Kick-off: servo motor for small robot axes

Our drives business sells amplifiers to builders of small robots and pick-and-place machines. We need an AC servo motor with an absolute encoder to go with them, under our own brand and made under contract: 60,000 a year.

Performance
- 100 W at 3000 r/min: 0.32 N m continuous, 0.95 N m peak. Short runs to 4500 r/min.
- Our amplifier gives three-phase 105 V at the rated point.
- Cogging below 2% of rated torque.
- 17-bit position within the turn. Turns are counted on a battery when power is off.
- No holding brake.

Fit to the machine
- 40 mm square flange; pilot 30 h7, 2.5 mm high; two M4 screws, diagonally opposite on a 46 mm circle, driven from behind with a straight key.
- Plain shaft 8 h6, ending 25 mm ahead of the mounting face.
- The shaft end takes 88 N sideways and 59 N along the axis, either way, without upsetting the encoder.

Room
- Axes sit side by side. At most 110 mm behind the mounting face and 48 mm square. On one side the connections may reach 40 mm from the axis, loose cable apart.
- At most 0.6 kg with its cables, since most axes carry the next one.

Environment
- Rated load in 40 °C air, bolted to an aluminium plate 150 x 150 x 6 mm, with the winding inside insulation class F.
- IP55, except where the shaft leaves and at the plugs.

Connections
- Power and encoder leave on separate short cables. They end in a 2 x 2-way and a 3 x 3-way plug, both of 4.2 mm pitch, to suit our extension cables.
- Metal housing parts and the stator's iron are bonded to the earth lead.

Processes and suppliers are open. Please come back with a layout, the numbers behind it and a plain list of what still has to be tested.

---

**What the 40 mm square leaves for iron**

100 W at 314 rad/s is 0.32 N m, and the peak is three times that. The face is given, so the first question is how much stator fits behind it. The two M4 heads are 7 mm across and sit 23 mm from the axis. A round aluminium housing must pass inside them, at 19.5 mm radius. With a 2 mm wall the core ends at 17.5 mm, and slots that reach out to 16.7 mm would have 0.8 mm of yoke behind them.

So I drop the housing tube and mould the body directly round the stator in a thermoset (bakelite). Only the two corners behind the mounting screws are relieved. The core can then be 36.8 mm across its flats, with at least 1.5 mm of yoke. The other two corners stay full. Two legs of the die-cast front bracket stand in them; they centre, key, stop and earth the core, and lead its heat to the flange. The legs are bored to 36.36 mm for a core of 36.4 mm, so they grip it.

**Torque and winding**

The bore is 23.4 mm and the stack 90 sheets of 0.35 mm, so 31.5 mm. The shear at the bore is T/(2πr²L): 12 kPa rated and 35 kPa at peak, reasonable for rare-earth magnets. Ten NdFeB arcs, 2.4 mm thick, sit on a ten-sided steel core under 0.15 mm of glass band, with 0.35 mm of air outside it. At 4500 r/min a 3.1 g magnet at about 10 mm radius pulls with 7 N, spread over 180 mm² of glue.

Twelve teeth against ten poles cog 60 times a turn. Nine teeth and six poles would be simpler to wind, but cog 18 times a turn and harder. I expect about 1.5% of rated torque.

I stamp the core as closed rings and wind by needle. A core that opens would take more copper, but it has joints in the yoke and must be closed true. The needle costs me 1 mm between neighbouring coils. Fifty-six turns of 0.265 mm wire fill 66% of the 6 mm² on each side of a tooth. Four teeth in series make a phase of about 5.8 ohm.

I expect 0.315 N m/A when hot. That needs 1.02 A for rated torque; 3.15 A gives 0.99 N m before saturation. At 3000 r/min the back voltage is 0.315 × 314 / 3 = 33 V a phase. At 115 °C the phase has about 8 ohm, which adds 8 V and makes 71 V between lines, before inductance.

The short runs need the rest of the 105 V. At 4500 r/min the same sum gives 49.5 + 8 V a phase, or 100 V between lines; a cold motor gives 0.336 N m/A and takes 101 V. Eighty turns of 0.22 mm wire would draw only 0.71 A, but would need 144 V there.

The current density is 1.02 / 0.055 = 18.5 A/mm², far too much for coils in still air. The loss is 3 × 1.02² × 5.8 = 18 W cold, and 25 W hot. This is the second reason for the moulded body: resin fills the spaces between the coils and carries heat to core and legs.

**Bearings, and a disc that may not move**

Both bearings are 608s, at 0 and 50 mm behind the mounting face. With 88 N at the shaft's tip, 28.5 mm ahead of the front bearing's middle, the front one carries 88 × 78.5 / 50 = 138 N and the rear one 50 N. Both loads are small for a 608, which carries about 1370 N at rest. The C45 shaft is weakest in the 7.6 mm undercut at the rear end of the front bearing's seat: 2380 N mm over 43 mm³ is 55 MPa, and peak torque adds 11 MPa of shear. Tripled for the undercut's sharp corners, the bending makes 165 MPa, of some 250 that C45 stands while turning.

Thrust is harder, because the code disc runs 0.4 mm from its detector. A push rearward goes straight through the rear bearing to its shoulder. A pull forward must be held by the preload, and a light wave washer of 20 to 40 N would let go below 59 N. I use four nested turns: 41 N/mm × (3.2 − 1.35) mm = 76 N. Under a harder pull the turns lie flat after 0.55 mm, while the disc has 0.9 mm to the lamp, so the glass survives.

The pilot's face is closed but for a 10.6 mm hole, so the rotor goes in from behind with both bearings on it. A 22 mm bearing passes the 23.4 mm bore. A stainless collar on the shaft narrows the hole to a 0.4 mm gap.

**Reading 131,072 positions in what length is left**

An encoder with its own bearings and a flexible coupling is easier to fit, but it adds length, and the coupling can twist between shaft and disc. I put a 19.5 mm glass disc on the shaft's own rear end, on a brass hub that stops against the rear bearing's inner ring. At the 8.2 mm track radius one count is 0.39 µm. The disc therefore has 0.2 mm of play on its hub and is centred by its tracks, on the turning shaft, before the glue is cured. Centring within 0.002 mm still leaves about 5 counts of error once a turn: the 17 bits are resolution, not accuracy. 
A small magnet in the hub turns 1.1 mm from a Hall chip in the middle of the board, which counts the turns, on the battery when power is off. Controller and line driver sit on the board's other face. The battery is changed with the amplifier on. Whoever pulls the encoder plug loses the turns: a capacitor could bridge that, but it would sit at up to 98 °C, too hot for the usual double-layer types. The controller, once programmed, must report a lost count, and the amplifier must then keep the axis still until it has been referenced.

A PPS carrier on the rear bracket holds lamp and board. It too can shift 0.2 mm for trimming, and notches in the board let a driver reach its screws.

**Making 60,000 a year**

- Both brackets are die cast in A380, with draft on the cast faces, and turned where they fit something. The front bearing's seat and the legs' seat are bored in one chucking, so front bearing and stator share an axis. The rear bearing is centred by its bracket's spigot in the turned end of the body, with at most 0.05 mm of play against an air gap of 0.35 mm.
- Laminations, terminals and balance rings are stamped. The rotor core is sintered and its bore reamed; the shaft is turned and ground.
- Insulators, cover, clamp and outlet base are moulded in PBT-GF30 V0. The outlet's cap is PA6, since it has to snap.
- Bearings, magnets, spring, optics, chips, pins, plugs and screws are bought.

**Leads and sealing**

The power leads are soldered to terminals that come up out of the body, then potted, with a snap cap over them. The earth terminal is screwed to a leg of the front bracket. Two M3 x 55 tie screws clamp the rear bracket and thread into the flange; they go in dry, so it is earthed too.

The encoder cable's seven wires are soldered to the board; the bead of glue that must hold them by their insulation isn't in the model yet. A small plug would be easier to fit, but the usual one is good for 85 °C, 5 to 13 K less than I expect at the rear bracket.

The cover squeezes a 1.5 mm gasket to 1.2 mm, inside all four screws. It is hydrogenated nitrile, since the plain kind ends near 100 °C. A grommet grips the encoder cable, and its foot shuts the hatch through which the harness's wires enter.

**Assembly and service**

The stator is wound and pressed between the legs. Terminals, connection ring and outlet base follow, and the body is moulded round all of it. Then come spring, rotor, rear bracket with flange sealant, tie screws, carrier, hub, disc, gasket and board. The encoder cable's wires are led through the cover and soldered to the board at the bench, away from the disc; a loop in them lets the cover wait beside the motor, and come 50 mm off for service. Cover, grommet and clamp follow. The power leads are soldered, potted and capped after that. The sealant parts for repair, but a burnt winding means a new body, front bracket and stator, since they are moulded together.

**Check against the brief**

- Rated torque: right by calculation, to be tested.
- Peak torque: not shown. 3.15 A leaves 4% for saturation, and at 3000 r/min the hot winding takes (33 + 3.15 × 8) × √3 = 101 V; over 3.4 mH a phase would pass the 105 V. Both must be worked out first, and may call for wider teeth or fewer turns.
- Cogging: 1.5% is only an estimate. It needs a field calculation with the magnets' scatter, then a test.
- 105 V at the rated point: right by calculation, to be tested; the hot winding takes 71 V before inductance. The motor draws 1.02 A there and 3.15 A at peak. The brief gives no current, so before release the amplifier must be known to give both.
- 4500 r/min: right by calculation on 105 V, to be tested. The rotor stands it, with 0.04 MPa on the magnets' glue, and with rated torque the motor takes 100 V between lines hot and 101 V cold. Inductance comes on top: 7 mH a phase would use up the 105 V, and I expect less than 5. The brief promises 105 V only at the rated point, so before release the amplifier must be known to give it at 4500 r/min too.
- 17 bits and turn count: provided for by disc, detector, controller, magnet and turn sensor. The controller's programme has still to be written, and the board's regulator and small parts are not drawn; resolution, accuracy and battery running to be tested.
- Brake: none, so nothing holds the shaft without power. A joint whose arm could drop on someone must not go into use without a brake of its own, outside this motor, that closes when the power goes; it costs weight and room there.
- Flange, pilot, shaft and plugs: met, with 40 mm square, M4 on 46 mm, 30 h7 x 2.5, 8 h6 x 25, and 2 x 2 and 3 x 3 ways at 4.2 mm. The cover clears the M4 screws' axes by 2.7 mm, enough for a 3 mm key.
- 88 N sideways: met for strength, by the 165 MPa above. It tilts the shaft by about 0.2 mrad at the rear bearing, which shifts the disc, 16 mm further back, by some 3 µm or 8 counts; the bearings' give comes on top and has to be calculated, and the effect on the reading is to be tested.
- 59 N along: met rearward, on the shoulder; forward not shown, with 76 N of spring at nominal. I expect as little as 64 N from a weak spring when hot, so this margin is thin; with 88 N sideways at the same time it is to be worked out and tested. If the disc can move, the spring needs a fifth turn.
- Room: met, with 96.5 mm length (of 110), 42 mm square (of 48) and 35.7 mm at the outlet (of 40).
- Mass: met, about 530 g with cables, of 600 g.
- Heat: to be tested. I estimate 115 °C in the winding, inside class F, but 90 to 98 °C at the rear bracket, and a bare, shiny plate would run hotter still. That is why the gasket is hydrogenated nitrile, why lamp, detector and chips are types for 125 °C, and why the board has neither a plug nor a capacitor to bridge the battery. The brief doesn't give the plate's finish: you must tell us, and until then the sum for a bare one stays open.
- IP55 and earth bond: provided for, to be tested.

design.py (build123d, millimetres) builds the pieces and their assembly, and ends with product, the parts list, where each made piece names the folder of its shop programs. Its other words: bodies: what moves as one, the first standing still; joins: how the copies of a body hold; joints: a tree, each at 0 in the pose drawn; flexible: thin and springy; cables: drawn only; order: each copy with the way it comes from, and how far; show: about six seconds of the product at work; stands: false if it is held, hung or bolted down; mounted: what a wall, door or bench holds; in_place: wound, tied or threaded where it sits; yearly: how many are made in a year; spec: the ratings, loads, sizes and flows of such a product; drives: what moves each axis; tools: tool points with their payload; tolerances: datums, sizes and fits that matter, by piece. Part 1 of 2:

FILE: design.py
"""AC servo motor: 100 W, 3000 r/min, 40 mm flange, with a 17-bit absolute encoder.

Pieces on the motor's axis are drawn as seen from behind: Z runs rearward, X toward the nameplate, Y toward the cables.
A station (..._AT) is a distance behind the mounting face.
"""

from functools import cache
from math import copysign, cos, radians, sin, tan

from build123d import *


# ---- Standard faces: 40 mm servo flange, pilot 30 h7, two M4 on PCD 46, shaft 8 h6 x 25
SIDE, FLANGE_T, FLANGE_R = 40, 5, 2
PILOT_D, PILOT_H, PILOT_UNDER = 30, 2.5, 0.01
MOUNT_PCD, MOUNT_D = 46, 4.5
SHAFT_D, SHAFT_OUT = 8, 25
LENGTH = 96.5
CORNER = MOUNT_PCD / 2 * cos(radians(45))
MOUNT_HOLES = [(CORNER, CORNER), (-CORNER, -CORNER)]
TIE_HOLES = [(-CORNER, CORNER), (CORNER, -CORNER)]

# ---- Section of body, rear bracket and cover
BODY_R, EDGE_R = 1.5, 0.5
RELIEF_R, RELIEF_SLOPE = 3.7, 27  # room for the M4 heads and their key
DRAFT, CAST_DRAFT, CORE_DRAFT = 0.6, 1.5, 4
LEAD_IN = 0.3
JOINT_AT, RIM_AT = 50, 55.5

# ---- Bearings (bore, outside, width, inner ring, shield): two 608-2Z, clearance C3, urea grease for 150 C
BEARING, FRONT_BEARING_AT, REAR_BEARING_AT = (8, 22, 7, 12.5, 13), 0, JOINT_AT
BEARING_SEAT_D = BEARING[1] + 0.01  # H6; only the inner rings are pressed
# The wave spring in the front seat holds the rotor back on the rear seat's shoulder with more than the rated 59 N of thrust, so the code disc keeps its gap
# Under a harder pull its turns lie flat on the seat's floor, and stop the front bearing before the disc reaches the lamp
WAVE_TURNS, WAVE_STRIP = 4, 0.2
WAVE_D, WAVE_BORE, WAVE_T, WAVE_GAP, WAVE_SUNK, WAVES = 21.7, 17.9, WAVE_TURNS * WAVE_STRIP, 1.1, 0.25, 3
WAVE_FREE, WAVE_RATE = 3.2, 41  # mm, N/mm
WAVE_WORKING = WAVE_GAP + 0.25  # real bearings are under their nominal width, and their rings stand offset under preload

# ---- Stator: 12 teeth, 56 turns of 0.265 wire on each, wound in pairs, two pairs in series to a phase (5.8 ohm), in star
TEETH, SHEETS, SHEET_T = 12, 90, 0.35
PITCH = 360 / TEETH
TOOTH_ANGLES, PAIR_ANGLES = [PITCH / 2 + k * PITCH for k in range(TEETH)], [k * PITCH for k in range(0, TEETH, 2)]
STACK_AT, STACK_L = 11.5, SHEETS * SHEET_T
BORE_D, CORE_R, CORE_FLAT, CORE_SKIN, CORE_KEY = 23.4, 18.2, 18.4, 1.3, 6.3
TOOTH_W, TIP_U, YOKE_U, SLOT_GAP, SLOT_R, ROOT_R = 2.6, 12.4, 16.3, 1.6, 0.3, 6
PEG_ANGLE, PEG_U, PEG_HOLE_D, PEG_D, PEG_H = 60, 19.6, 1.1, 1, 1.2  # in the core's lobes, out of the flux
LINER_T, LINER_OUT, MOUTH_H = 0.2, 1.6, 1.5  # the liners stand out of the core and lap the insulators' fingers
INSULATOR_D, FINGER_R, WALL_H = 35.1, 0.5, 4.5
FINGER_T = LINER_OUT + FINGER_R
FENCE_W, FENCE_H, EAR_U, EAR_W, EAR_T = 4.4, 3.5, 20.4, 2.2, 1
TURNS, WIRE_D, ENAMEL_D = 56, 0.265, 0.3  # few enough for 4500 r/min on 105 V
COIL_U, COIL_FULL_U, COIL_BACK_U, NEEDLE_WAY = 12.6, 13.2, 16, 1  # 6 mm2 a coil side, 66% of it enamelled wire; a 0.7 needle passes between two coils
WRAP_U, WRAP_NOTCH_W, WRAP_FLOOR = 16.9, 2.4, 3.3
WRAP_PIN_W, WRAP_PIN_L, WRAP_HOLE_D = 0.5, 5, 0.65  # square: only its corners bite into the round hole
WRAP_PINS = [(WRAP_U * cos(radians(a)), WRAP_U * sin(radians(a))) for a in TOOTH_ANGLES]
RING_AT = STACK_AT + STACK_L + WALL_H
RING_T, RING_BORE, RING_D, RING_HOLE_D = 0.8, 27, 36.2, 0.9
RING_TAB = (-3.6, 7.2, 21)  # from, to, top

# ---- Terminals, each with an eye that its lead is hooked through and soldered to
TAB_W, TAB_T, TAB_TOP, TAB_TIP, TAB_HOLE_D, BEND_R = 2.3, 0.6, 30.4, 0.5, 1.3, 0.6
FOOT_Y, FOOT_W, FOOT_OUT, FOOT_HOLE_D = 19.4, 1.2, 0.5, 1.4
WRAP_PIN_Z = WALL_H + RING_T + FOOT_OUT - WRAP_PIN_L
EARTH_HOLE, EYE_D, EYE_HOLE_D, EARTH_ARM_W = (-11.6, 16.35), 4, 2.2, 1.8
EARTH_WASHER_T, EARTH_SCREW_L, EARTH_DRILL_L, EARTH_TAP_L = 0.35, 5, 6.2, 5.2
EARTH_HEAD = (3.8, 2, 1.5)  # across, high, key

# ---- Power outlet; heights are from the axis
OUTLET_AT, OUTLET_W, OUTLET_T, OUTLET_TOP = 44.5, 20, 9.2, 35.7
LEAD_PITCH, LEAD_D = 3.6, 1.9
LEAD_X = [(k - 1.5) * LEAD_PITCH for k in range(4)]  # earth, U, W, V
PAD_TOP, PAD_FRONT_AT, PAD_FAR = 22.3, 39, -10.5
ANCHOR_W, ANCHOR_NECK, ANCHOR_T, ANCHOR_LOW = 15, 3.4, 4.8, FOOT_Y + TAB_T / 2  # a dovetail in the body's resin; it stops on the terminals
SEAL_W, SEAL_T, SEAL_H, SEAL_GAP = 21, 10.6, 1.5, 1.2
NECK_T, NECK_TOP = 5.8, 25.5
CELL_W, CELL_T, CELL_FLOOR = 2.6, 5, 26.7
WELL_W, WELL_T, WELL_FLOOR, POTTING_TOP = 16.4, 5.6, 31, 34.3
CAP_T, SKIRT_W, SKIRT_T, SKIRT_LOW, SKIRT_SUNK = 1.1, 17.4, 0.8, 31, 0.5
PANEL_W, PANEL_H, PANEL_TOP = 6.8, 0.4, 32.6  # raised on each end
CATCH_PITCH, WINDOW_W, WINDOW_H, WINDOW_LOW, BARB_H, BARB_L = 6, 2.2, 1.9, 32.3, 0.45, 1.5
OVERTRAVEL = 0.2  # the barbs drop into their windows so far before the cap bottoms

# ---- Front bracket. Two legs in the full corners centre, key, stop and earth the core, and lead its heat to the flange
SHAFT_HOLE_D = 10.6
FRONT_BOSS_D, FRONT_BOSS_AT = 25.4, 6.7
LEG_FLAT, LEG_ROOT_R, LEG_BORE_D, LEG_END_AT = 18.6, 17.6, 2 * CORE_R - 0.04, OUTLET_AT - TAB_T / 2

# ---- Rear bracket behind the cover's rim
BACK_AT, PLATFORM_AT, PLATFORM_INSET = 59, 60, 1.9
SEAT_D, SEAT_H, SPIGOT_H, SPIGOT_PLAY, HUB_HOLE_D = 24.4, 2.2, 2, 0.02, 11.6
RECESS_D, RECESS_H = 18.5, 0.5  # clears the bearing's shield and inner ring
POCKET_R, POCKET_W, POCKET_SPAN, POCKET_DEPTH = 14.4, 3.6, 20, 6
TIE_L, TIE_AT, TIE_HOLE_D, TIE_BORE_D = 55, 55.8, 3.4, 5.8
CARRIER_ANGLES, DOWEL_ANGLES, CARRIER_R = (45, 225), (135, 315), 13
DOWEL_D, DOWEL_H, TRIM = 2, 1.5, 0.2  # carrier and code disc can each be shifted so far, to centre them
SHIELD_HOLE = (8, 15.8)
COVER_DRILL_L, COVER_TAP_L = 7.4, 6.6  # blind, since they lie outside the gasket

# ---- Rotor: ten poles, which cog 60 times a turn on the twelve teeth, by 1.5% of the rated torque
POLES, AIR_GAP, BAND_T, BAND_BACK = 10, 0.35, 0.15, 0.5
MAGNET_D = BORE_D - 2 * (AIR_GAP + BAND_T)
ROTOR_L, ROTOR_FLAT, ROTOR_BORE, MAGNET_W = 33, 8.8, 10, 5.5
ROTOR_AT = STACK_AT - (ROTOR_L - STACK_L) / 2
BALANCE_T, BALANCE_BORE = 3, 10.1
COLLAR_D, COLLAR_L, COLLAR_BORE = 9.8, 3.5, 8.03
HUB_AT, STUB_D, STUB_END_AT = REAR_BEARING_AT + BEARING[2], 5, 68.9  # the hub stops on the rear bearing's inner ring
SHOULDER_AT = ROTOR_AT + ROTOR_L + BALANCE_T
SHAFT_STEPS = [  # diameter, and the station where it ends
    (SHAFT_D - 0.005, FRONT_BEARING_AT - COLLAR_L),  # h6
    (BEARING[0] + 0.005, FRONT_BEARING_AT + BEARING[2]),  # k5
    (ROTOR_BORE + 0.025, SHOULDER_AT),  # s5
    (11.5, REAR_BEARING_AT),
    (BEARING[0] + 0.005, HUB_AT - 0.3),  # k5
    (STUB_D - 0.02, STUB_END_AT),
]
STUB_FLAT, STUB_FLAT_L = 2.15, 4  # for the set screw
TIP_CHAMFER, UNDERCUT_W, UNDERCUT_H = 0.5, 1, 0.2
CENTRES = [(3.35, 1.6, 3.5), (2.1, 1, 2.2)]  # DIN 332 A: mouth, pilot, depth

# ---- Encoder
DISC_D, DISC_BORE, DISC_T, TRACK_R, DISC_LINES, OPTICAL_GAP = 19.5, 7, 1, 8.2, 64, 0.4
HUB_D, HUB_L, HUB_SEAT_D, HUB_SEAT_H = 10.5, 12.5, DISC_BORE - 2 * TRIM, 1.4
SET_SCREW_Z, SET_SCREW_L = 7.5, 3
COUNT_MAGNET_D, COUNT_MAGNET_T = STUB_D - 0.05, 1.5
FLOOR_D, FLOOR_T = 31, 1.8
POSTS, POST_D = [(12.8, 0), (-12.8, 0)], 4.8
ARC_R, ARC_T, ARC_SPAN = 14.1, 1.6, 50
PIN_ANGLES, PIN_D, PIN_HOLE_D = (20, 160), 1.2, 1.3
LAMP_D, LAMP_L, LAMP_Z, LAMP_PITCH, LAMP_LEAD_R, LAMP_LEAD_D, LAMP_HOLE_D = 3, 4.8, 3.8, 2.54, 13.6, 0.45, 0.8
ARRAY = (5, 4, 2)
BOARD_AT = HUB_AT + HUB_L + DISC_T + OPTICAL_GAP + ARRAY[2]
BOARD_D, BOARD_T, BOARD_HOLE_D, DRIVER_WAY = 31, 1.2, 2.4, 3.4
TURN_SENSOR, CONTROLLER, LINE_DRIVER = (3, 3, 0.9), (5, 5, 0.9), (3, 3, 0.9)
CONTROLLER_Y, LINE_DRIVER_X = -4, 6
WIRES_Y, WIRE_PITCH, WIRE_HOLE_D, WIRE_RISE = 10, 1.25, 0.6, 7.8  # soldered: the usual small plug is good for 85 C only
WIRE_X = [(k - 3) * WIRE_PITCH for k in range(7)]
LOOP_R, LOOP_LOW = 3, -14  # the wires' service loop lets the cover come 50 off while they stay soldered
LUG_SHEET, LUG_REACH, LUG_H, LUG_TURN = 0.4, 3.8, 4.5, -8

# ---- Cover; lengths are from its rim
COVER_GROW, COVER_R, COVER_EDGE_R, COVER_ROUND = 1, 2.2, 1.1, 0.6
COVER_L = LENGTH - RIM_AT
END_WALL = 2
BAND_W, BAND_STEP, BAND_BLEND = 24, 2.2, 0.8
KNEE_Y, KNEE_SLOPE, KNEE_R = -6, 8, 40
BOSS_TOP, BOSS_L, BOSS_SLOPE = 28.7, 15, 22
COVER_SCREWS = [(-17, 10.7), (17, -10.7)]
NOTCH_R, SEAT_Z, COVER_HOLE_D = 3.7, 37, 3.4
STOP_R, BAY_SLOPE, SEAT_PAD_R, CORNER_WALL = 2.3, 17, 6, 1
GASKET_T, GASKET_GAP, GASKET_W, GROOVE_W = 1.5, 1.2, 1.2, 1.7  # squeezed 20%, in a groove filled to 84%
CABLE_D, CABLE_HOLE_D = 7.3, 7.6
CLAMP_T, CLAMP_W, CLAMP_LOW, CLAMP_HIGH, CLAMP_TONGUE, CLAMP_PLAY = 6.8, 22.1, 16.6, 27.7, 8.6, 0.1
CLAMP_SCREWS, CLAMP_BORE_D, CLAMP_BORE_H = [(-7.1, 23.4), (7.1, 23.4)], 5.6, 2.4
CLAMP_PILOT_D, CLAMP_PILOT_L, CLAMP_SCREW_L = 2, 8.4, 12
SADDLE_D, SADDLE_TOP = 9.7, 26.7
BOSS_CORES, BOSS_CORE_L = [((0, 21.5), 6.6, 3.6), ((-8.2, 20.1), 4.2, 1.6), ((8.2, 20.1), 4.2, 1.6)], 8.8  # middle, wide, high
HATCH_W, HATCH_L = 11, 4.2  # under the clamp: passes the encoder's wires and the shield's lug
GROMMET_SQUEEZE, GROMMET_CRUSH, GROMMET_WAIST_D, GROMMET_WAIST_L = 0.25, 1.2, 9.4, 5  # across and along it
FLAP_W, FLAP_L, FLAP_T = 13.6, 5.5, 2  # the grommet's foot, which shuts the hatch
CABLE_Z = COVER_L - CLAMP_T
WASHER_T, SPRING_WASHER_T, COVER_SCREW_L = 0.5, 0.8, 40

# ---- Nameplate, and the two pigtails at their whole length, about 300
PLATE_L, PLATE_H, PLATE_T, PLATE_R, PLATE_AT, PLATE_Y = 29.5, 24, 0.1, 2.5, 22, -5
SLEEVE_D, PLUG_PITCH, POWER_PLUG, SHELL_L, SHELL_H = 6, 4.2, 9.6, 24, 16

AXIS_Z = SIDE / 2 + COVER_GROW
BASE = (Align.CENTER, Align.CENTER, Align.MIN)
TOP = (Align.CENTER, Align.CENTER, Align.MAX)
ON_PAD = Plane((0, PAD_TOP, OUTLET_AT), x_dir=(0, 0, -1), z_dir=(0, 1, 0))  # the outlet's pieces, seen from the body


# ---- Sketches that several pieces share


def polar(r, angle):
    return r * cos(radians(angle)), r * sin(radians(angle))


def turned(point, angle):
    return tuple(Vector(point).rotate(Axis.Z, angle))[:2]


def slope(angle):
    return tan(radians(angle))


def level(z):
    return Plane.XY.offset(z)


def rounded(points, radii):
    """A polygon with a radius of its own at each corner."""
    with BuildSketch() as sketch:
        Polygon(*points, align=None)
        for point, radius in zip(points, radii):
            if radius:
                fillet(sketch.vertices().sort_by_distance((*point, 0))[0], radius)
    return sketch.sketch


def ramp(x, radius):
    """The height at x of a relief's sloping face, which passes the mounting hole at that radius."""
    return CORNER - radius / cos(radians(RELIEF_SLOPE)) - (x - CORNER) * slope(RELIEF_SLOPE)


def outline(grow=0.0, corner=BODY_R, edge=EDGE_R, lean=0.0):
    """The motor's section: a square, relieved behind the two mounting holes. lean: draft on the upright faces."""
    half, radius = SIDE / 2 + grow, RELIEF_R - grow
    wall = CORNER - radius
    shoulder, foot = half - (half + ramp(half, radius)) * slope(lean), ramp(wall, radius)
    points = [(half, -half), (shoulder, ramp(shoulder, radius)), (wall, foot), (wall - (half - foot) * slope(lean), half)]
    return rounded(points + [(-x, -y) for x, y in points], [corner, edge, radius, edge] * 2)


def chamber(grow=0.0):
    """The edge of the rear bracket's platform and of the sealed room over it; it passes inside the cover screws and the tie screws."""
    half, radius, bay = SIDE / 2 - PLATFORM_INSET + grow, RELIEF_R + PLATFORM_INSET - grow, STOP_R + GROOVE_W - grow
    wall, top = CORNER - radius, COVER_SCREWS[1][1] + bay
    points = [(slant(-half, bay), -half), (slant(top, bay), top), (half, top), (half, ramp(half, radius)), (wall, ramp(wall, radius)), (wall, half)]
    corner = 0.8 + grow
    return rounded(points + [(-x, -y) for x, y in points], [corner, bay, corner, corner, radius, corner] * 2)


def slant(y, radius):
    """The x at y of a line that passes a cover screw at that radius and leans round the tie screw beside it."""
    screw_x, screw_y = COVER_SCREWS[1]
    return screw_x - radius / cos(radians(BAY_SLOPE)) + (y - screw_y) * slope(BAY_SLOPE)


def screw_bays(radius):
    """A U round each cover screw, open toward the side."""
    with BuildSketch() as sketch:
        with Locations(*[(x + copysign(SIDE / 4, x), y) for x, y in COVER_SCREWS]):
            SlotCenterToCenter(SIDE / 2, 2 * radius)
    return sketch.sketch


def kidneys(radius, width, span, angles):
    with BuildSketch() as sketch:
        for angle in angles:
            SlotArc(Edge.make_circle(radius, start_angle=angle - span / 2, end_angle=angle + span / 2), width)
    return sketch.sketch


def core_corners():
    """The stator core's outside, as corners and their radii: it keeps clear of the reliefs, and has a round seat between two keys for each leg."""
    radius, arc = RELIEF_R + CORE_SKIN, 24
    wall, seat = CORNER - radius, (CORE_R - CORE_KEY * sin(radians(45 - arc))) / cos(radians(45 - arc))
    points = [(CORE_FLAT, -CORE_KEY), (CORE_FLAT, ramp(CORE_FLAT, radius)), (wall, ramp(wall, radius)), (wall, CORE_FLAT), (-CORE_KEY, CORE_FLAT),
              (-CORE_KEY, seat), polar(CORE_R / cos(radians(arc)), 135), (-seat, CORE_KEY)]
    return points + [(-x, -y) for x, y in points], [0.5, 1, radius, 1, 0.5, 0, CORE_R, 0] * 2


def slot_wall(inset=0.0):
    """The corners of the slot on +X, from under one tooth tip round to the other."""
    side, lip = TOOTH_W / 2 + inset, TIP_U * slope(PITCH / 2) - SLOT_GAP / 2 / cos(radians(PITCH / 2))
    half = [turned(p, -PITCH / 2) for p in ((TIP_U + inset, lip), (TIP_U + inset, side), (YOKE_U - inset, side))]
    return [*half, ((YOKE_U - inset) / cos(radians(PITCH / 2)), 0), *[(x, -y) for x, y in reversed(half)]]


def slot_radii(inset=0.0):
    return [0, *[radius - inset for radius in (SLOT_R, SLOT_R, ROOT_R, SLOT_R, SLOT_R)], 0]


def slot_corners():
    """A slot with its opening, as corners and their radii."""
    inside = BORE_D / 2 - 1
    return [(inside, -SLOT_GAP / 2), *slot_wall(), (inside, SLOT_GAP / 2)], [0, *slot_radii(), 0]


def ring_outline():
    left, right, top = RING_TAB
    with BuildSketch() as sketch:
        Circle(RING_D / 2)
        with Locations(((left + right) / 2, top)):
            RectangleRounded(right - left, top / 2, 1, align=(Align.CENTER, Align.MAX))
        Circle(RING_BORE / 2, mode=Mode.SUBTRACT)
    return sketch.sketch


def tube(outside, bore, length, edge=0.0):
    with BuildPart() as part:
        Cylinder(outside / 2, length, align=BASE)
        if edge:
            chamfer(part.edges().filter_by(GeomType.CIRCLE), edge)
        if bore:
            Cylinder(bore / 2, length, align=BASE, mode=Mode.SUBTRACT)
    return part.part


# ---- Housing


def tie_pins(stock=0.0):
    """The ways of the tie screws through legs and body."""
    reach = JOINT_AT - FLANGE_T + stock
    with BuildPart() as part:
        with Locations((0, 0, FLANGE_T)), Locations(*TIE_HOLES):
            Cone(TIE_HOLE_D / 2, TIE_HOLE_D / 2 + reach * slope(DRAFT), reach, align=BASE)
    return part.part


@cache
def front_legs():
    """As cast"""
    reach, far = LEG_END_AT - FLANGE_T, 2 * CORNER - LEG_FLAT
    points = [(-CORE_KEY, CORE_KEY), (-CORE_KEY, LEG_FLAT), (-far, LEG_FLAT), (-LEG_FLAT, far), (-LEG_FLAT, CORE_KEY)]
    with BuildPart() as part:
        for side in (1, -1):
            section = rounded([(side * x, side * y) for x, y in points], [0, 0.8, 0, 0, 0.8])
            extrude(level(FLANGE_T) * section, amount=reach, dir=(0, 0, 1), taper=DRAFT)
        with Locations((0, 0, FLANGE_T)):
            Cone(LEG_ROOT_R, LEG_ROOT_R + reach * slope(DRAFT), reach, align=BASE, mode=Mode.SUBTRACT)
        add(tie_pins(), mode=Mode.SUBTRACT)
    return part.part


def front_casting(stock=0.0):
    """The front bracket's outside, with stock on the mounting face."""
    with BuildPart() as part:
        with BuildSketch(level(FLANGE_T)):
            RectangleRounded(SIDE, SIDE, FLANGE_R)
        extrude(amount=FLANGE_T + stock, dir=(0, 0, -1), taper=CAST_DRAFT)
        with BuildSketch(level(FLANGE_T)):
            Circle(FRONT_BOSS_D / 2)
        extrude(amount=FRONT_BOSS_AT - FLANGE_T, taper=CORE_DRAFT)
        add(front_legs())
    return part.part


def front_bore():
    """Radius and station along the front bracket's bore, from the boss to the pilot's face."""
    seat, floor = BEARING_SEAT_D / 2, FRONT_BEARING_AT - WAVE_GAP
    return [(seat + LEAD_IN, FRONT_BOSS_AT), (seat, FRONT_BOSS_AT - LEAD_IN), (seat, floor), (SHAFT_HOLE_D / 2, floor), (SHAFT_HOLE_D / 2, -PILOT_H)]


@cache
def make_front_bracket():
    with BuildPart() as part:
        add(front_casting())
        Cylinder((PILOT_D - PILOT_UNDER) / 2, PILOT_H, align=TOP)
        chamfer(part.edges().group_by(Axis.Z)[0], LEAD_IN)
        with BuildSketch(Plane.XZ):
            Polygon((0, FRONT_BOSS_AT), *front_bore(), (0, -PILOT_H), align=None)
        revolve(axis=Axis.Z, mode=Mode.SUBTRACT)
        with Locations(level(LEG_END_AT)):
            CounterSinkHole(LEG_BORE_D / 2, LEG_BORE_D / 2 + LEAD_IN, LEG_END_AT - STACK_AT, 90)
            with Locations(EARTH_HOLE):
                Cylinder(2 / 2, EARTH_DRILL_L, align=TOP, mode=Mode.SUBTRACT)  # M2
        with Locations(*MOUNT_HOLES):
            Hole(MOUNT_D / 2)
        with Locations(*TIE_HOLES):
            Hole(3 / 2)  # M3
    return part.part


def body_outside(stock=0.0):
    near, end = CORNER - RELIEF_R - 0.1, JOINT_AT + stock
    with BuildPart() as part:
        extrude(level(FLANGE_T) * outline(lean=DRAFT), amount=end - FLANGE_T, dir=(0, 0, 1))
        with BuildSketch(level(PAD_FRONT_AT)):
            Polygon((PAD_FAR, SIDE / 2 - 2), (near, SIDE / 2 - 2), (near, SIDE / 2 - EDGE_R), (near - 0.1, PAD_TOP), (PAD_FAR + 0.1, PAD_TOP), align=None)
        extrude(amount=end - PAD_FRONT_AT)
    return part.part


@cache
def wound_stator():
    """The room that core, insulators, coils and connection board take; the resin that runs in between them is left out"""
    front = STACK_AT - WALL_H
    with BuildPart() as part:
        extrude(level(STACK_AT) * rounded(*core_corners()), amount=LEG_END_AT - STACK_AT, dir=(0, 0, 1))
        with Locations((0, 0, STACK_AT)), PolarLocations(0, 2, angular_range=180):  # the slits between keys and legs
            Box(2 * CORE_FLAT, 2 * (CORE_KEY + 1), LEG_END_AT - STACK_AT, align=BASE)
        with Locations((0, 0, front)):
            Cylinder(LEG_ROOT_R + 0.1, RING_AT - front, align=BASE)
        with Locations(level(front), Plane((0, 0, RING_AT), z_dir=(0, 0, -1))):  # the coils' heads fall toward the fences
            Cone(COIL_U + 2, COIL_U, WALL_H - FENCE_H, align=BASE, mode=Mode.SUBTRACT)
        with Locations((0, 0, STACK_AT)):
            Box(2 * (EAR_U + 0.1), EAR_W, EAR_T, rotation=(0, 0, PEG_ANGLE), align=TOP)  # the insulator's ears, with the gate's stub
        with BuildSketch(level(LEG_END_AT)):  # the earth screw's head, and the slit between it and the insulator
            SlotCenterPoint(Vector(EARTH_HOLE) * 0.9, EARTH_HOLE, EYE_D)
        extrude(amount=TAB_T + EARTH_WASHER_T + EARTH_HEAD[1])
        Cylinder(BORE_D / 2, JOINT_AT, align=BASE, mode=Mode.SUBTRACT)
        with PolarLocations(BORE_D / 2, TEETH):  # the resin closes the slots
            Box(2 * MOUTH_H, SLOT_GAP, RING_AT, align=BASE, mode=Mode.SUBTRACT)
        extrude(level(RING_AT) * ring_outline(), amount=RING_T)
        with Locations((0, 0, RING_AT + RING_T)), Locations(*WRAP_PINS):
            Cylinder(RING_HOLE_D / 2, FOOT_OUT, align=BASE)
    return part.part


def moulded_in():
    """The terminals and the outlet's anchor, each at its place in the body."""
    return [
        *[Pos(x, FOOT_Y, OUTLET_AT) * make_phase_terminal() for x in LEAD_X[1:]],
        Pos(LEAD_X[0], FOOT_Y, OUTLET_AT) * make_earth_terminal(),
        ON_PAD * outlet_anchor(),
    ]


def body_moulding(stock=0.0):
    with BuildPart() as part:
        add(body_outside(stock))
        Cylinder(BORE_D / 2, JOINT_AT + stock, align=BASE, mode=Mode.SUBTRACT)
        for room in (front_casting(), wound_stator(), *moulded_in(), tie_pins(stock)):
            add(room, mode=Mode.SUBTRACT)
    return part.part


@cache
def make_body():
    with BuildPart() as part:
        add(body_moulding())
        with Locations(level(JOINT_AT)):
            CounterSinkHole(SEAT_D / 2, SEAT_D / 2 + LEAD_IN, SEAT_H, 90)  # centres the rear bracket
    return part.part


def rear_casting(stock=0.0):
    """The rear bracket's plate with its platform and pockets, with stock on the faces that are turned."""
    pockets = kidneys(POCKET_R, POCKET_W, POCKET_SPAN, [CARRIER_ANGLES[0] + 30 + 60 * k for k in range(6)])
    with BuildPart() as part:
        extrude(outline(), amount=BACK_AT - JOINT_AT, dir=(0, 0, 1), taper=CAST_DRAFT)
        extrude(level(BACK_AT - JOINT_AT) * chamber(), amount=PLATFORM_AT - BACK_AT + stock, dir=(0, 0, 1), taper=CAST_DRAFT)  # the gasket is stretched round it
        extrude(pockets, amount=POCKET_DEPTH, dir=(0, 0, 1), taper=CORE_DRAFT, mode=Mode.SUBTRACT)
        if stock:
            extrude(outline() - pockets, amount=stock, dir=(0, 0, -1))
    return part.part


def rear_bore():
    """Radius and Z along the rear bracket's bore, from the spigot to the platform."""
    seat, floor = BEARING_SEAT_D / 2, REAR_BEARING_AT + BEARING[2] - JOINT_AT
    return [(seat + LEAD_IN, -SPIGOT_H), (seat, LEAD_IN - SPIGOT_H), (seat, floor), (RECESS_D / 2, floor), (RECESS_D / 2, floor + RECESS_H),
            (HUB_HOLE_D / 2, floor + RECESS_H), (HUB_HOLE_D / 2, PLATFORM_AT - JOINT_AT)]


REAR_TAPS, REAR_DRILL_L = [*(polar(CARRIER_R, a) for a in CARRIER_ANGLES), SHIELD_HOLE], 7.2  # M2


@cache
def make_rear_bracket():
    back, platform = BACK_AT - JOINT_AT, PLATFORM_AT - JOINT_AT
    with BuildPart() as part:
        add(rear_casting())
        Cylinder((SEAT_D - SPIGOT_PLAY) / 2, SPIGOT_H, align=TOP)
        chamfer(part.edges().group_by(Axis.Z)[0], LEAD_IN)
        with BuildSketch(Plane.XZ):
            Polygon((0, -SPIGOT_H), *rear_bore(), (0, platform), align=None)
        revolve(axis=Axis.Z, mode=Mode.SUBTRACT)
        with Locations(level(back)):
            with Locations(*TIE_HOLES):
                CounterBoreHole(TIE_HOLE_D / 2, TIE_BORE_D / 2, BACK_AT - TIE_AT)
            with Locations(*COVER_SCREWS):
                Cylinder(3 / 2, COVER_DRILL_L, align=TOP, mode=Mode.SUBTRACT)  # M3
        with Locations(level(platform)):
            with Locations(*REAR_TAPS):
                Cylinder(2 / 2, REAR_DRILL_L, align=TOP, mode=Mode.SUBTRACT)
            with Locations(*[polar(CARRIER_R, a) for a in DOWEL_ANGLES]):
                Cylinder(DOWEL_D / 2 + TRIM, DOWEL_H + 0.5, align=TOP, mode=Mode.SUBTRACT)
    return part.part


def behind(z, x=0.0):
    """Side view of all that lies behind a rear face at z, which slopes forward below its knee."""
    points = [(-SIDE, z - (SIDE + KNEE_Y) * slope(KNEE_SLOPE)), (KNEE_Y, z), (SIDE, z), (SIDE, 2 * COVER_L), (-SIDE, 2 * COVER_L)]
    return Plane.YZ.offset(x) * rounded(points, (0, KNEE_R))


def cover_shell():
    with BuildPart() as part:
        extrude(outline(COVER_GROW, COVER_R, COVER_EDGE_R), amount=COVER_L, dir=(0, 0, 1), taper=DRAFT)
        extrude(behind(COVER_L - BAND_STEP), amount=SIDE, both=True, mode=Mode.SUBTRACT)
        ends = [f for f in part.faces() if f.normal_at().Z > 0.9]
        fillet([e for f in ends for e in f.edges() if sum(e in g.edges() for g in ends) == 1], COVER_ROUND)
    return part.part


def cover_band():
    """The raised band down the rear face, which ends in the cable boss."""
    start = COVER_L - BOSS_L - (BOSS_TOP - AXIS_Z + 2) * slope(BOSS_SLOPE)
    grow, low = (COVER_L - start) * slope(DRAFT), start * slope(DRAFT) - AXIS_Z + 0.05
    half, top = BAND_W / 2 + grow, BOSS_TOP + grow
    with BuildPart() as part:
        extrude(level(start) * rounded([(-half, low), (half, low), (half, top), (-half, top)], [1.1] * 4), amount=COVER_L - start + 1, dir=(0, 0, 1), taper=DRAFT)
        extrude(behind(COVER_L), amount=SIDE, both=True, mode=Mode.SUBTRACT)
        ends = [f for f in part.faces() if f.normal_at().Z > 0.9]
        fillet([e for f in ends for e in f.edges() if sum(e in g.edges() for g in ends) == 1], COVER_ROUND - 0.2)
        with BuildSketch(Plane.YZ):
            Polygon((AXIS_Z - 2, start), (BOSS_TOP + 2, start), (BOSS_TOP + 2, COVER_L - BOSS_L + 2 * slope(BOSS_SLOPE)), align=None)
        extrude(amount=SIDE, both=True, mode=Mode.SUBTRACT)
        brow = part.faces().filter_by(lambda f: f.normal_at().Z < -0.5).sort_by(Axis.Y)[-1]
        fillet([e for e in brow.edges() if e.center().Y > AXIS_Z], COVER_ROUND)
    return part.part


def upright(y):
    """A plane square to the encoder cable, at height y, in the cover."""
    return Plane((0, y, CABLE_Z), x_dir=(1, 0, 0), z_dir=(0, 1, 0))


def cover_room():
    """The inside of the cover"""
    stop = BACK_AT - RIM_AT
    floor = CLAMP_LOW - CLAMP_PLAY - END_WALL
    with BuildPart() as part:
        extrude(chamber(), amount=COVER_L - 1, dir=(0, 0, 1), taper=DRAFT)
        extrude(behind(COVER_L - END_WALL), amount=SIDE, both=True, mode=Mode.SUBTRACT)
        for side in (1, -1):
            shoulder = behind(COVER_L - BAND_STEP - END_WALL, side * (BAND_W / 2 - END_WALL))
            extrude(shoulder, amount=SIDE, dir=(side, 0, 0), mode=Mode.SUBTRACT)
        extrude(level(SEAT_Z - END_WALL) * screw_bays(SEAT_PAD_R), amount=2 * CLAMP_T, dir=(0, 0, 1), taper=-DRAFT, mode=Mode.SUBTRACT)
        with BuildSketch(level(CABLE_Z - END_WALL)):
            with Locations((0, floor)):
                Rectangle(CLAMP_W + 2 * END_WALL, CLAMP_T, align=(Align.CENTER, Align.MIN))
        extrude(amount=2 * CLAMP_T, taper=-DRAFT, mode=Mode.SUBTRACT)
        with BuildSketch(level(CABLE_Z - SADDLE_D / 2 - END_WALL)):
            with Locations((0, floor + 0.1)):
                Rectangle(SADDLE_D + 2 * END_WALL, CLAMP_T, align=(Align.CENTER, Align.MIN))
        extrude(amount=CLAMP_T, taper=-2 * DRAFT, mode=Mode.SUBTRACT)
        extrude(outline(), amount=stop, dir=(0, 0, 1), taper=CAST_DRAFT)
        extrude(level(stop) * chamber(GROOVE_W), amount=GASKET_GAP, dir=(0, 0, 1))
        edge, top = SIDE / 2 - CORNER_WALL, COVER_SCREWS[1][1] - STOP_R - CORNER_WALL
        core = [(edge, -edge), (edge, top), *[(slant(y, STOP_R - CORNER_WALL), y) for y in (top, -edge)]]
        for side in (1, -1):  # the two full corners are cored out
            extrude(level(stop) * rounded([(side * x, side * y) for x, y in core], [0.6] * 4), amount=SEAT_Z - END_WALL - stop, dir=(0, 0, 1), taper=DRAFT)
        with BuildSketch(level(CABLE_Z + HATCH_L)):
            with Locations((0, CLAMP_LOW)):
                Rectangle(HATCH_W, 2 * END_WALL, align=(Align.CENTER, Align.MAX))
        extrude(amount=COVER_L / 2, dir=(0, 0, -1), taper=-DRAFT)
        with Locations((0, 0, stop)), Locations(*COVER_SCREWS):
            Cone(COVER_HOLE_D / 2 + (SEAT_Z - stop) * slope(DRAFT), COVER_HOLE_D / 2, SEAT_Z - stop, align=BASE)
    return part.part


def clamp_section(play):
    half, tongue = CLAMP_W / 2 + play, CLAMP_TONGUE / 2 + play
    right = [(half, CLAMP_LOW - play), (half, CLAMP_HIGH + play), (tongue, CLAMP_HIGH + play), (tongue, BOSS_TOP + 10 * play)]
    return rounded(right + [(-x, y) for x, y in reversed(right)], [0.4, 0.4, 0, 0, 0, 0, 0.4, 0.4])


def cover_recesses():
    """The pocket for clamp and grommet, its pilot holes, the cores that hollow the boss, and the notches for the cover screws."""
    low = CLAMP_LOW - CLAMP_PLAY + CLAMP_T * slope(DRAFT)
    with BuildPart() as part:
        extrude(level(COVER_L) * clamp_section(CLAMP_PLAY), amount=CLAMP_T, dir=(0, 0, -1), taper=DRAFT)
        with BuildSketch(level(CABLE_Z)):
            with Locations((0, low)):
                Rectangle(SADDLE_D, SADDLE_TOP - low, align=(Align.CENTER, Align.MIN))
        saddle = extrude(amount=SADDLE_D / 2, dir=(0, 0, -1), taper=DRAFT, mode=Mode.PRIVATE)
        add(saddle & (upright(0) * Cylinder(SADDLE_D / 2 - 0.01, SIDE, align=BASE, mode=Mode.PRIVATE)))
        add(upright(SADDLE_TOP - 1) * tube(CABLE_HOLE_D, 0, SIDE / 4))
        with Locations((0, 0, CABLE_Z)), Locations(*CLAMP_SCREWS):
            Cone(CLAMP_PILOT_D / 2 - CLAMP_PILOT_L * slope(DRAFT), CLAMP_PILOT_D / 2, CLAMP_PILOT_L, align=TOP)
        with BuildSketch(level(CABLE_Z)):
            for middle, wide, high in BOSS_CORES:
                with Locations(middle):
                    RectangleRounded(wide, high, 0.6)
        extrude(amount=BOSS_CORE_L, dir=(0, 0, -1), taper=DRAFT)
        extrude(level(SEAT_Z) * screw_bays(NOTCH_R), amount=COVER_L - SEAT_Z, dir=(0, 0, 1), taper=-2 * DRAFT)
    return part.part


@cache
def make_cover():
    with BuildPart() as part:
        add(cover_shell())
        add(cover_band())
        fillet(part.edges(Select.NEW), BAND_BLEND)
        for room in (cover_room(), cover_recesses()):
            add(room, mode=Mode.SUBTRACT)
    return part.part


@cache
def make_cable_clamp():
    with BuildPart() as part:
        extrude(level(CLAMP_T) * clamp_section(0), amount=CLAMP_T, dir=(0, 0, -1), taper=DRAFT)
        with Locations(Plane((0, SADDLE_TOP, 0), x_dir=(1, 0, 0), z_dir=(0, 1, 0))):
            Cylinder(SADDLE_D / 2, SIDE / 2, align=TOP, mode=Mode.SUBTRACT)
            Cylinder(CABLE_HOLE_D / 2, SIDE / 2, align=BASE, mode=Mode.SUBTRACT)
        with Locations(level(CLAMP_T)), Locations(*CLAMP_SCREWS):
            Cone(CLAMP_BORE_D / 2 - 0.1, CLAMP_BORE_D / 2, CLAMP_BORE_H, align=TOP, mode=Mode.SUBTRACT)
        with Locations(*CLAMP_SCREWS):
            Cone(1.45, 1.35, CLAMP_T - CLAMP_BORE_H, align=BASE, mode=Mode.SUBTRACT)
        with BuildSketch():  # for the grommet's foot
            with Locations((0, CLAMP_LOW)):
                RectangleRounded(FLAP_W, 2 * FLAP_T, 0.5)
        extrude(amount=FLAP_L, taper=DRAFT, mode=Mode.SUBTRACT)
        with BuildSketch():  # cored out behind the face
            with Locations(*[(side * (FLAP_W + CLAMP_W) / 4, CLAMP_LOW + 2.4) for side in (1, -1)]):
                RectangleRounded(1.8, 2.2, 0.6)
        extrude(amount=CLAMP_T - END_WALL, taper=2 * DRAFT, mode=Mode.SUBTRACT)
    return part.part


@cache
def make_grommet():  # drawn free: the clamp squeezes it on the cable, and its foot on the rim of the hatch
    length, outside, waist = SADDLE_TOP - CLAMP_LOW + GROMMET_CRUSH, SADDLE_D / 2 + GROMMET_SQUEEZE, GROMMET_WAIST_D / 2
    collar, step = (length - GROMMET_WAIST_L) / 2, outside - waist
    with BuildPart() as part:
        with BuildSketch(Plane.XZ):
            Polygon((0, 0), (outside, 0), (outside, collar - step), (waist, collar), (waist, length - collar), (outside, length - collar + step),
                    (outside, length), (0, length), align=None)
        revolve(axis=Axis.Z)
        with BuildSketch():
            with Locations((GROMMET_SQUEEZE, 0)):
                RectangleRounded(FLAP_L + GROMMET_SQUEEZE, FLAP_W - 4 * GROMMET_SQUEEZE, 0.5, align=(Align.MAX, Align.CENTER))
        extrude(amount=FLAP_T + GROMMET_CRUSH / 2)
        Hole(CABLE_D / 2)
    return part.part


@cache
def make_gasket():  # drawn free
    with BuildPart() as part:
        extrude(chamber(GASKET_W) - chamber(), amount=GASKET_T, dir=(0, 0, 1))
        chamfer(part.edges().group_by(Axis.Z)[-1], 0.3)  # the sealing bead
    return part.part


@cache
def make_nameplate():
    with BuildPart() as part:
        with BuildSketch():
            RectangleRounded(PLATE_L, PLATE_H, PLATE_R)
        extrude(amount=PLATE_T)
    return part.part


# ---- Stator


@cache
def make_lamination():
    with BuildPart() as part:
        with BuildSketch():
            add(rounded(*core_corners()))
            Circle(BORE_D / 2, mode=Mode.SUBTRACT)
            slot = rounded(*slot_corners())
            with PolarLocations(0, TEETH):
                add(slot, mode=Mode.SUBTRACT)
            with PolarLocations(PEG_U, 2, PEG_ANGLE):
                Circle(PEG_HOLE_D / 2, mode=Mode.SUBTRACT)
        extrude(amount=SHEET_T)
    return part.part


@cache
def make_slot_liner():
    section = rounded(slot_wall() + slot_wall(LINER_T)[::-1], slot_radii() + slot_radii(LINER_T))
    with BuildPart() as part:
        extrude(section, amount=STACK_L + 2 * LINER_OUT, dir=(0, 0, 1))
    return part.part


@cache
def make_insulator():
    """Its wall, fingers and fences stand on the core's end, behind the liners' overhang. The winding pins go into the rear one."""
    with BuildPart() as part:
        with BuildSketch(Plane.YZ.offset(TIP_U - 0.3)) as section:
            Rectangle(TOOTH_W, FINGER_T, align=(Align.CENTER, Align.MIN))
            fillet(section.vertices().group_by(Axis.Y)[-1], FINGER_R)
        finger = extrude(amount=YOKE_U - TIP_U + 0.6, mode=Mode.PRIVATE)
        with BuildSketch():
            with Locations((TIP_U, 0)):
                Rectangle(2, FENCE_W, align=(Align.MAX, Align.CENTER))
            Circle(BORE_D / 2, mode=Mode.SUBTRACT)
        fence = extrude(amount=FENCE_H, mode=Mode.PRIVATE)
        Cone(INSULATOR_D / 2, INSULATOR_D / 2 - WALL_H * slope(DRAFT), WALL_H, align=BASE)
        Box(2 * EAR_U, EAR_W, EAR_T, align=BASE)
        with BuildSketch() as yoke:
            RegularPolygon(YOKE_U, TEETH, major_radius=False)
            fillet(yoke.vertices(), ROOT_R)
        extrude(amount=WALL_H, taper=-DRAFT, mode=Mode.SUBTRACT)
        with PolarLocations(0, TEETH, TOOTH_ANGLES[0]):
            add([finger, fence])
        with Locations((0, 0, WRAP_FLOOR)), PolarLocations(WRAP_U, TEETH, TOOTH_ANGLES[0]):
            Box(2, WRAP_NOTCH_W, WALL_H, align=BASE, mode=Mode.SUBTRACT)
            Cylinder(WRAP_HOLE_D / 2, WRAP_FLOOR - WRAP_PIN_Z, align=TOP, mode=Mode.SUBTRACT)
        with PolarLocations(PEG_U, 2):
            Cylinder(PEG_D / 2, PEG_H, align=TOP)
    return part.part


@cache
def make_winding_pin():
    with BuildPart() as part:
        Box(WRAP_PIN_W, WRAP_PIN_W, WRAP_PIN_L, align=BASE)
        chamfer(part.edges().filter_by(Axis.Z, reverse=True), 0.15)
    return part.part


def tooth_winding():
    """The turns on the tooth on +X as one solid, and the wire's end, led through the wall's notch and wrapped round its pin."""
    wide, long, wrap = TOOTH_W + 2 * LINER_T, STACK_L + 2 * FINGER_T, STACK_L / 2 + WRAP_FLOOR + 0.1
    with BuildPart() as part:
        for u, way in ((COIL_U, SLOT_GAP + 0.7), (COIL_FULL_U, NEEDLE_WAY), (COIL_BACK_U, NEEDLE_WAY)):
            build = u * slope(PITCH / 2) - way / 2 / cos(radians(PITCH / 2)) - wide / 2
            with BuildSketch(Plane.YZ.offset(u)):
                RectangleRounded(wide + 2 * build, long + 2 * build, FINGER_R + build)
        loft(ruled=True)
        with BuildSketch(Plane.YZ):
            RectangleRounded(wide, long, FINGER_R)
        extrude(amount=CORE_FLAT, mode=Mode.SUBTRACT)
        with Locations(Plane((WRAP_U, 0, wrap + ENAMEL_D), z_dir=(1, 0, 0))):
            Cylinder(ENAMEL_D / 2, WRAP_U - COIL_BACK_U + 0.5, align=TOP)
        with Locations((WRAP_U, 0, wrap)):
            Cylinder(WRAP_HOLE_D / 2 + ENAMEL_D, 3 * ENAMEL_D, align=BASE)
            Cylinder(WRAP_HOLE_D / 2 + 0.03, 3 * ENAMEL_D, align=BASE, mode=Mode.SUBTRACT)
    return part.part


@cache
def make_coil():
    """The two teeth beside the slot on +X, wound in one run from pin to pin, the second against the first; the turns are drawn solid"""
    winding = tooth_winding()
    with BuildPart() as part:
        with PolarLocations(0, 2, -PITCH / 2, 2 * PITCH):
            add(winding)
        with Locations(Plane((COIL_BACK_U - 1, 0, STACK_L / 2 + LINER_OUT), z_dir=(0, 1, 0))):
            Cylinder(ENAMEL_D / 2, 2 * NEEDLE_WAY)
    return part.part


@cache
def make_connection_board():
    with BuildPart() as part:
        extrude(ring_outline(), amount=RING_T)
        with Locations(*WRAP_PINS):
            Hole(RING_HOLE_D / 2)
        with Locations(*[(x, FOOT_Y) for x in LEAD_X[1:]]):
            Hole(FOOT_HOLE_D / 2)
    return part.part


TAB_HOLE = (0, TAB_TOP - FOOT_Y - TAB_W / 2 - 0.1)
EARTH_EYE = (EARTH_HOLE[0] - LEAD_X[0], EARTH_HOLE[1] - FOOT_Y)


def tab_outline(start):
    """A terminal's upright, from start to its tip."""
    top = TAB_TOP - FOOT_Y
    right = [(TAB_W / 2, start), (TAB_W / 2, top - TAB_TIP), (TAB_W / 2 - TAB_TIP, top)]
    return right + [(-x, y) for x, y in reversed(right)]


@cache
def make_phase_terminal():
    knee, run = TAB_T / 2 + BEND_R, RING_AT - OUTLET_AT
    section = [(-TAB_T / 2, -TAB_T / 2), (knee + 1, -TAB_T / 2), (knee + 1, TAB_T / 2), (TAB_T / 2, TAB_T / 2), (TAB_T / 2, run), (-TAB_T / 2, run)]
    with BuildPart() as part:
        extrude(rounded(tab_outline(knee), ()), amount=TAB_T / 2, both=True)
        with Locations(TAB_HOLE):
            Hole(TAB_HOLE_D / 2)
        extrude(Plane.YZ * rounded(section, [BEND_R + TAB_T, 0, 0, BEND_R, 0, 0]), amount=TAB_W / 2, both=True)
        with Locations((0, 0, run)):
            Box(FOOT_W, TAB_T, RING_T + FOOT_OUT, align=BASE)
    return part.part


@cache
def make_earth_terminal():
    """Flat: its arm reaches from under the outlet to the end of a leg of the front bracket."""
    with BuildPart() as part:
        with BuildSketch():
            Polygon(*tab_outline(0), align=None)
            Circle(TAB_W / 2)
            SlotCenterPoint(Vector(EARTH_EYE) / 2, EARTH_EYE, EARTH_ARM_W)
            with Locations(EARTH_EYE):
                Circle(EYE_D / 2)
                Circle(EYE_HOLE_D / 2, mode=Mode.SUBTRACT)
            with Locations(TAB_HOLE):
                Circle(TAB_HOLE_D / 2, mode=Mode.SUBTRACT)
        extrude(amount=TAB_T / 2, both=True)
    return part.part

# ---- Rotor behind the pilot


def shaft_profile():
    """Radius and station along the shaft, from its tip to the encoder stub, with a lead-in on most steps."""
    points, start = [], -SHAFT_OUT
    thickest = SHAFT_STEPS.index(max(SHAFT_STEPS))
    for k, (d, end) in enumerate(SHAFT_STEPS):
        r, edge = d / 2, LEAD_IN if k else TIP_CHAMFER
        points += [(r - edge, start), (r, start + edge)] if k in (0, 2) else [(r, start)]
        points += [(r, end - LEAD_IN), (r - LEAD_IN, end)] if k > thickest else [(r, end)]
        start = end
    return points


UNDERCUTS = [*[(d, end - UNDERCUT_W) for d, end in SHAFT_STEPS[1:3]], (SHAFT_STEPS[4][0], REAR_BEARING_AT)]  # seat, station


@cache
def make_shaft():
    with BuildPart() as part:
        with BuildSketch(Plane.XZ):
            Polygon((0, -SHAFT_OUT), *shaft_profile(), (0, STUB_END_AT), align=None)
            for d, z in UNDERCUTS:
                with Locations((d / 2 - UNDERCUT_H, z)):
                    Rectangle(1, UNDERCUT_W, align=Align.MIN, mode=Mode.SUBTRACT)
        revolve(axis=Axis.Z)
        for end, (mouth, pilot, depth) in zip((Plane((0, 0, -SHAFT_OUT), z_dir=(0, 0, -1)), level(STUB_END_AT)), CENTRES):
            with Locations(end):
                CounterSinkHole(pilot / 2, mouth / 2, depth, 60)
        with Locations((0, STUB_FLAT, HUB_AT + SET_SCREW_Z)):
            Box(STUB_D, 1, STUB_FLAT_L, align=(Align.CENTER, Align.MIN, Align.CENTER), mode=Mode.SUBTRACT)
    return part.part


@cache
def make_rotor_core():
    with BuildPart() as part:
        with BuildSketch():
            RegularPolygon(ROTOR_FLAT, POLES, major_radius=False, rotation=180 / POLES)
        extrude(amount=ROTOR_L)
        with Locations(level(ROTOR_L)):
            CounterSinkHole(ROTOR_BORE / 2, ROTOR_BORE / 2 + LEAD_IN, counter_sink_angle=90)
    return part.part


@cache
def make_magnet():
    with BuildPart() as part:
        with BuildSketch():
            Circle(MAGNET_D / 2)
            with Locations((ROTOR_FLAT, 0)):
                Rectangle(MAGNET_D, MAGNET_W, align=(Align.MIN, Align.CENTER), mode=Mode.INTERSECT)
        extrude(amount=ROTOR_L)
    return part.part


@cache
def make_balance_ring():
    return tube(MAGNET_D, BALANCE_BORE, BALANCE_T)


@cache
def make_magnet_band():
    return tube(MAGNET_D + 2 * BAND_T, MAGNET_D + 0.04, ROTOR_L - 2 * BAND_BACK)


@cache
def make_shaft_collar():
    with BuildPart() as part:
        add(tube(COLLAR_D, COLLAR_BORE, COLLAR_L))
        chamfer(part.edges().group_by(Axis.Z)[0].sort_by(SortBy.RADIUS)[-1], LEAD_IN)
        chamfer(part.edges().group_by(Axis.Z)[-1].sort_by(SortBy.RADIUS)[0], LEAD_IN)
    return part.part


@cache
def make_inner_ring():
    return tube(BEARING[3], BEARING[0], BEARING[2])


@cache
def make_outer_ring():  # with balls and shields
    return tube(BEARING[1], BEARING[4], BEARING[2], LEAD_IN)


@cache
def make_wave_washer():  # its nested turns as one, drawn a little into the bearing and the floor of the seat, which squeeze it
    rise = (WAVE_GAP - WAVE_T) / 2 + WAVE_SUNK
    crest = lambda d: Edge.make_spline([Vector(*polar(d / 2, a), rise * (1 + cos(radians(WAVES * a)))) for a in range(0, 360, 15)], periodic=True)
    with BuildPart() as part:
        add(Solid.extrude(Face.make_surface_from_curves(crest(WAVE_D), crest(WAVE_BORE)), (0, 0, WAVE_T)))
    return part.part


# ---- Encoder


@cache
def make_disc_hub():
    top = HUB_L + HUB_SEAT_H
    with BuildPart() as part:
        Cylinder(HUB_D / 2, HUB_L, align=BASE)
        Cylinder(HUB_SEAT_D / 2, top, align=BASE)
        chamfer(part.edges().group_by(Axis.Z)[-1], LEAD_IN)
        with Locations(Plane((0, 0, 0), z_dir=(0, 0, -1))):
            CounterSinkHole(STUB_D / 2, STUB_D / 2 + LEAD_IN, counter_sink_angle=90)
        with Locations(Plane((0, 0, SET_SCREW_Z), z_dir=(0, 1, 0))):
            Cylinder(2 / 2, HUB_D, align=BASE, mode=Mode.SUBTRACT)  # M2
    return part.part


@cache
def make_code_disc():
    with BuildPart() as part:
        add(tube(DISC_D, DISC_BORE, DISC_T))
        with Locations((0, 0, DISC_T)), PolarLocations(TRACK_R, DISC_LINES):
            Box(2, 0.4, 0.1, align=TOP, mode=Mode.SUBTRACT)
    return part.part


@cache
def make_encoder_carrier():
    height = BOARD_AT - PLATFORM_AT
    with BuildPart() as part:
        add(tube(FLOOR_D, HUB_HOLE_D, FLOOR_T))
        extrude(level(FLOOR_T) * kidneys(ARC_R, ARC_T, ARC_SPAN, (0, 180)), amount=height - FLOOR_T, dir=(0, 0, 1), taper=DRAFT)
        with Locations((0, 0, FLOOR_T)), Locations(*POSTS):
            Cone(POST_D / 2 + 0.15, POST_D / 2, height - FLOOR_T, align=BASE)
        with Locations((0, 0, height)):
            with Locations(*POSTS):
                Cone(0.8, 0.9, height - 2 * FLOOR_T, align=TOP, mode=Mode.SUBTRACT)
            with Locations(*[polar(ARC_R, a) for a in PIN_ANGLES]):
                Cylinder(PIN_D / 2, BOARD_T, align=BASE)
        with Locations((0, -TRACK_R, FLOOR_T)):  # the lamp's cradle, open outward, and the rib that it stands on
            Box(LAMP_D + 2, LAMP_D + 1.6, LAMP_Z + 1 - FLOOR_T, align=BASE)
            Cylinder(LAMP_D / 2 + 0.05, LAMP_Z, align=BASE, mode=Mode.SUBTRACT)
            Box(LAMP_D + 0.1, LAMP_D, LAMP_Z, align=(Align.CENTER, Align.MAX, Align.MIN), mode=Mode.SUBTRACT)
            Box(1, LAMP_D + 1, LAMP_Z - FLOOR_T, align=BASE)
        with Locations(*[polar(CARRIER_R, a) for a in CARRIER_ANGLES]):
            Cylinder(2 / 2 + TRIM, FLOOR_T, align=BASE, mode=Mode.SUBTRACT)
        with Locations(*[polar(CARRIER_R, a) for a in DOWEL_ANGLES]):
            Cone(DOWEL_D / 2 - 0.15, DOWEL_D / 2, DOWEL_H, align=TOP)
    return part.part


LAMP_PADS = [(x, -LAMP_LEAD_R) for x in (-LAMP_PITCH / 2, LAMP_PITCH / 2)]


@cache
def make_lamp():
    """A lensed infrared lamp, its leads formed to reach round the disc to the board."""
    out, up = TRACK_R - LAMP_LEAD_R, BOARD_AT + BOARD_T + 0.8 - PLATFORM_AT - LAMP_Z
    with BuildPart() as part:
        Cylinder(LAMP_D / 2, LAMP_L, align=BASE)
        fillet(part.edges().group_by(Axis.Z)[-1], LAMP_D / 2 - 0.2)
        for x, _ in LAMP_PADS:
            with BuildLine() as lead:
                FilletPolyline((x, 0, 0.5), (x, 0, -1.2), (x, out, -1.2), (x, out, up), radius=0.6)
            with BuildSketch(Plane((x, 0, 0.5))):
                Rectangle(LAMP_LEAD_D - 0.1, LAMP_LEAD_D)
            sweep(path=lead.line)
    return part.part


@cache
def make_encoder_board():
    with BuildPart() as part:
        with BuildSketch():
            Circle(BOARD_D / 2)
            with PolarLocations(CARRIER_R + DRIVER_WAY / 2, len(CARRIER_ANGLES), CARRIER_ANGLES[0]):  # a driver reaches the carrier's screws
                SlotCenterToCenter(DRIVER_WAY, DRIVER_WAY, mode=Mode.SUBTRACT)
        extrude(amount=BOARD_T)
        with Locations(*POSTS):
            Hole(BOARD_HOLE_D / 2)
        with Locations(*[polar(ARC_R, a) for a in PIN_ANGLES]):
            Hole(PIN_HOLE_D / 2)
        with Locations(*LAMP_PADS):
            Hole(LAMP_HOLE_D / 2)
        with Locations(*[(x, WIRES_Y) for x in WIRE_X]):
            Hole(WIRE_HOLE_D / 2)
    return part.part


@cache
def make_photo_array():
    """The photodiode chip, with the fixed grating on its window."""
    wide, long, high = ARRAY
    with BuildPart() as part:
        Box(wide, long, high - 0.5, align=BASE)
        Box(wide - 1, long - 1, high, align=BASE)
    return part.part


def chip(wide, long, high):
    with BuildPart() as part:
        Box(wide, long, high, align=BASE)
    return part.part


@cache
def make_shield_lug():
    with BuildPart() as part:
        with BuildSketch():
            Circle(4.2 / 2)
            Rectangle(LUG_REACH, 1.8, align=(Align.MAX, Align.CENTER))
            Circle(2.2 / 2, mode=Mode.SUBTRACT)
        extrude(amount=LUG_SHEET)
        with Locations((-LUG_REACH, 0, 0)):
            Cylinder(1, LUG_H, align=BASE)
        with Locations((-LUG_REACH, 0, LUG_H)):
            Cylinder(0.6, 2, align=TOP, mode=Mode.SUBTRACT)
    return part.part


# ---- Power outlet: X along the motor, Z up from the pad


def over_pad(height):
    return height - PAD_TOP


@cache
def make_outlet_seal():  # drawn free: the body is moulded against it, and squeezes it on the base's neck
    with BuildPart() as part:
        with BuildSketch():
            RectangleRounded(SEAL_T, SEAL_W, 0.5)
            RectangleRounded(ANCHOR_NECK, ANCHOR_W, 0.3, mode=Mode.SUBTRACT)
        extrude(amount=SEAL_H)
    return part.part


SNAP_FACE = OUTLET_T / 2 - SKIRT_SUNK


def outlet_recess(side):
    """The shallow bed of the cap's skirt on one face, with the three notches under it."""
    low = over_pad(SKIRT_LOW) - 0.1
    with BuildPart() as part:
        with BuildSketch(Plane.YZ.offset(side * SNAP_FACE)):
            with Locations((0, low)):
                RectangleRounded(SKIRT_W + 0.3, OUTLET_T, 0.8, align=(Align.CENTER, Align.MIN))
                with GridLocations(CATCH_PITCH, 0, 3, 1):
                    Rectangle(WINDOW_W + 0.8, 2)
        extrude(amount=side * OUTLET_T)
    return part.part


def outlet_anchor():
    """A stem through the seal, and the dovetail that the body is moulded round"""
    low = over_pad(ANCHOR_LOW)
    right = [(ANCHOR_T / 2, low), (ANCHOR_T / 2, low + 0.7), (ANCHOR_NECK / 2, -0.5), (ANCHOR_NECK / 2, SEAL_GAP)]
    with BuildPart() as part:
        extrude(Plane.XZ * rounded(right + [(-x, z) for x, z in reversed(right)], ()), amount=ANCHOR_W / 2, both=True)
    return part.part


def outlet_slots():
    """Behind a lead-in, they hold the terminals closely enough to keep the resin out"""
    with BuildPart() as slot:
        for height, thick, wide in ((ANCHOR_LOW, BEND_R, LEAD_IN), (ANCHOR_LOW + BEND_R, 0.05, 0.05), (CELL_FLOOR, 0.05, 0.05)):
            with BuildSketch(level(over_pad(height))):
                Rectangle(TAB_T + 2 * thick, TAB_W + 2 * wide)
        loft(ruled=True)
    with BuildPart() as part:
        with GridLocations(0, LEAD_PITCH, 1, len(LEAD_X)):
            add(slot.part)
    return part.part


def outlet_well():
    """A cell for each solder joint, and the well over them"""
    top = over_pad(OUTLET_TOP - CAP_T)
    with BuildPart() as part:
        with BuildSketch(level(over_pad(WELL_FLOOR))):
            with GridLocations(0, LEAD_PITCH, 1, len(LEAD_X)):
                RectangleRounded(CELL_T, CELL_W, 0.3)
        extrude(amount=WELL_FLOOR - CELL_FLOOR, dir=(0, 0, -1), taper=DRAFT)
        with BuildSketch(level(top)):
            RectangleRounded(WELL_T, WELL_W, 1)
        extrude(amount=top - over_pad(WELL_FLOOR), dir=(0, 0, -1), taper=DRAFT)
    return part.part
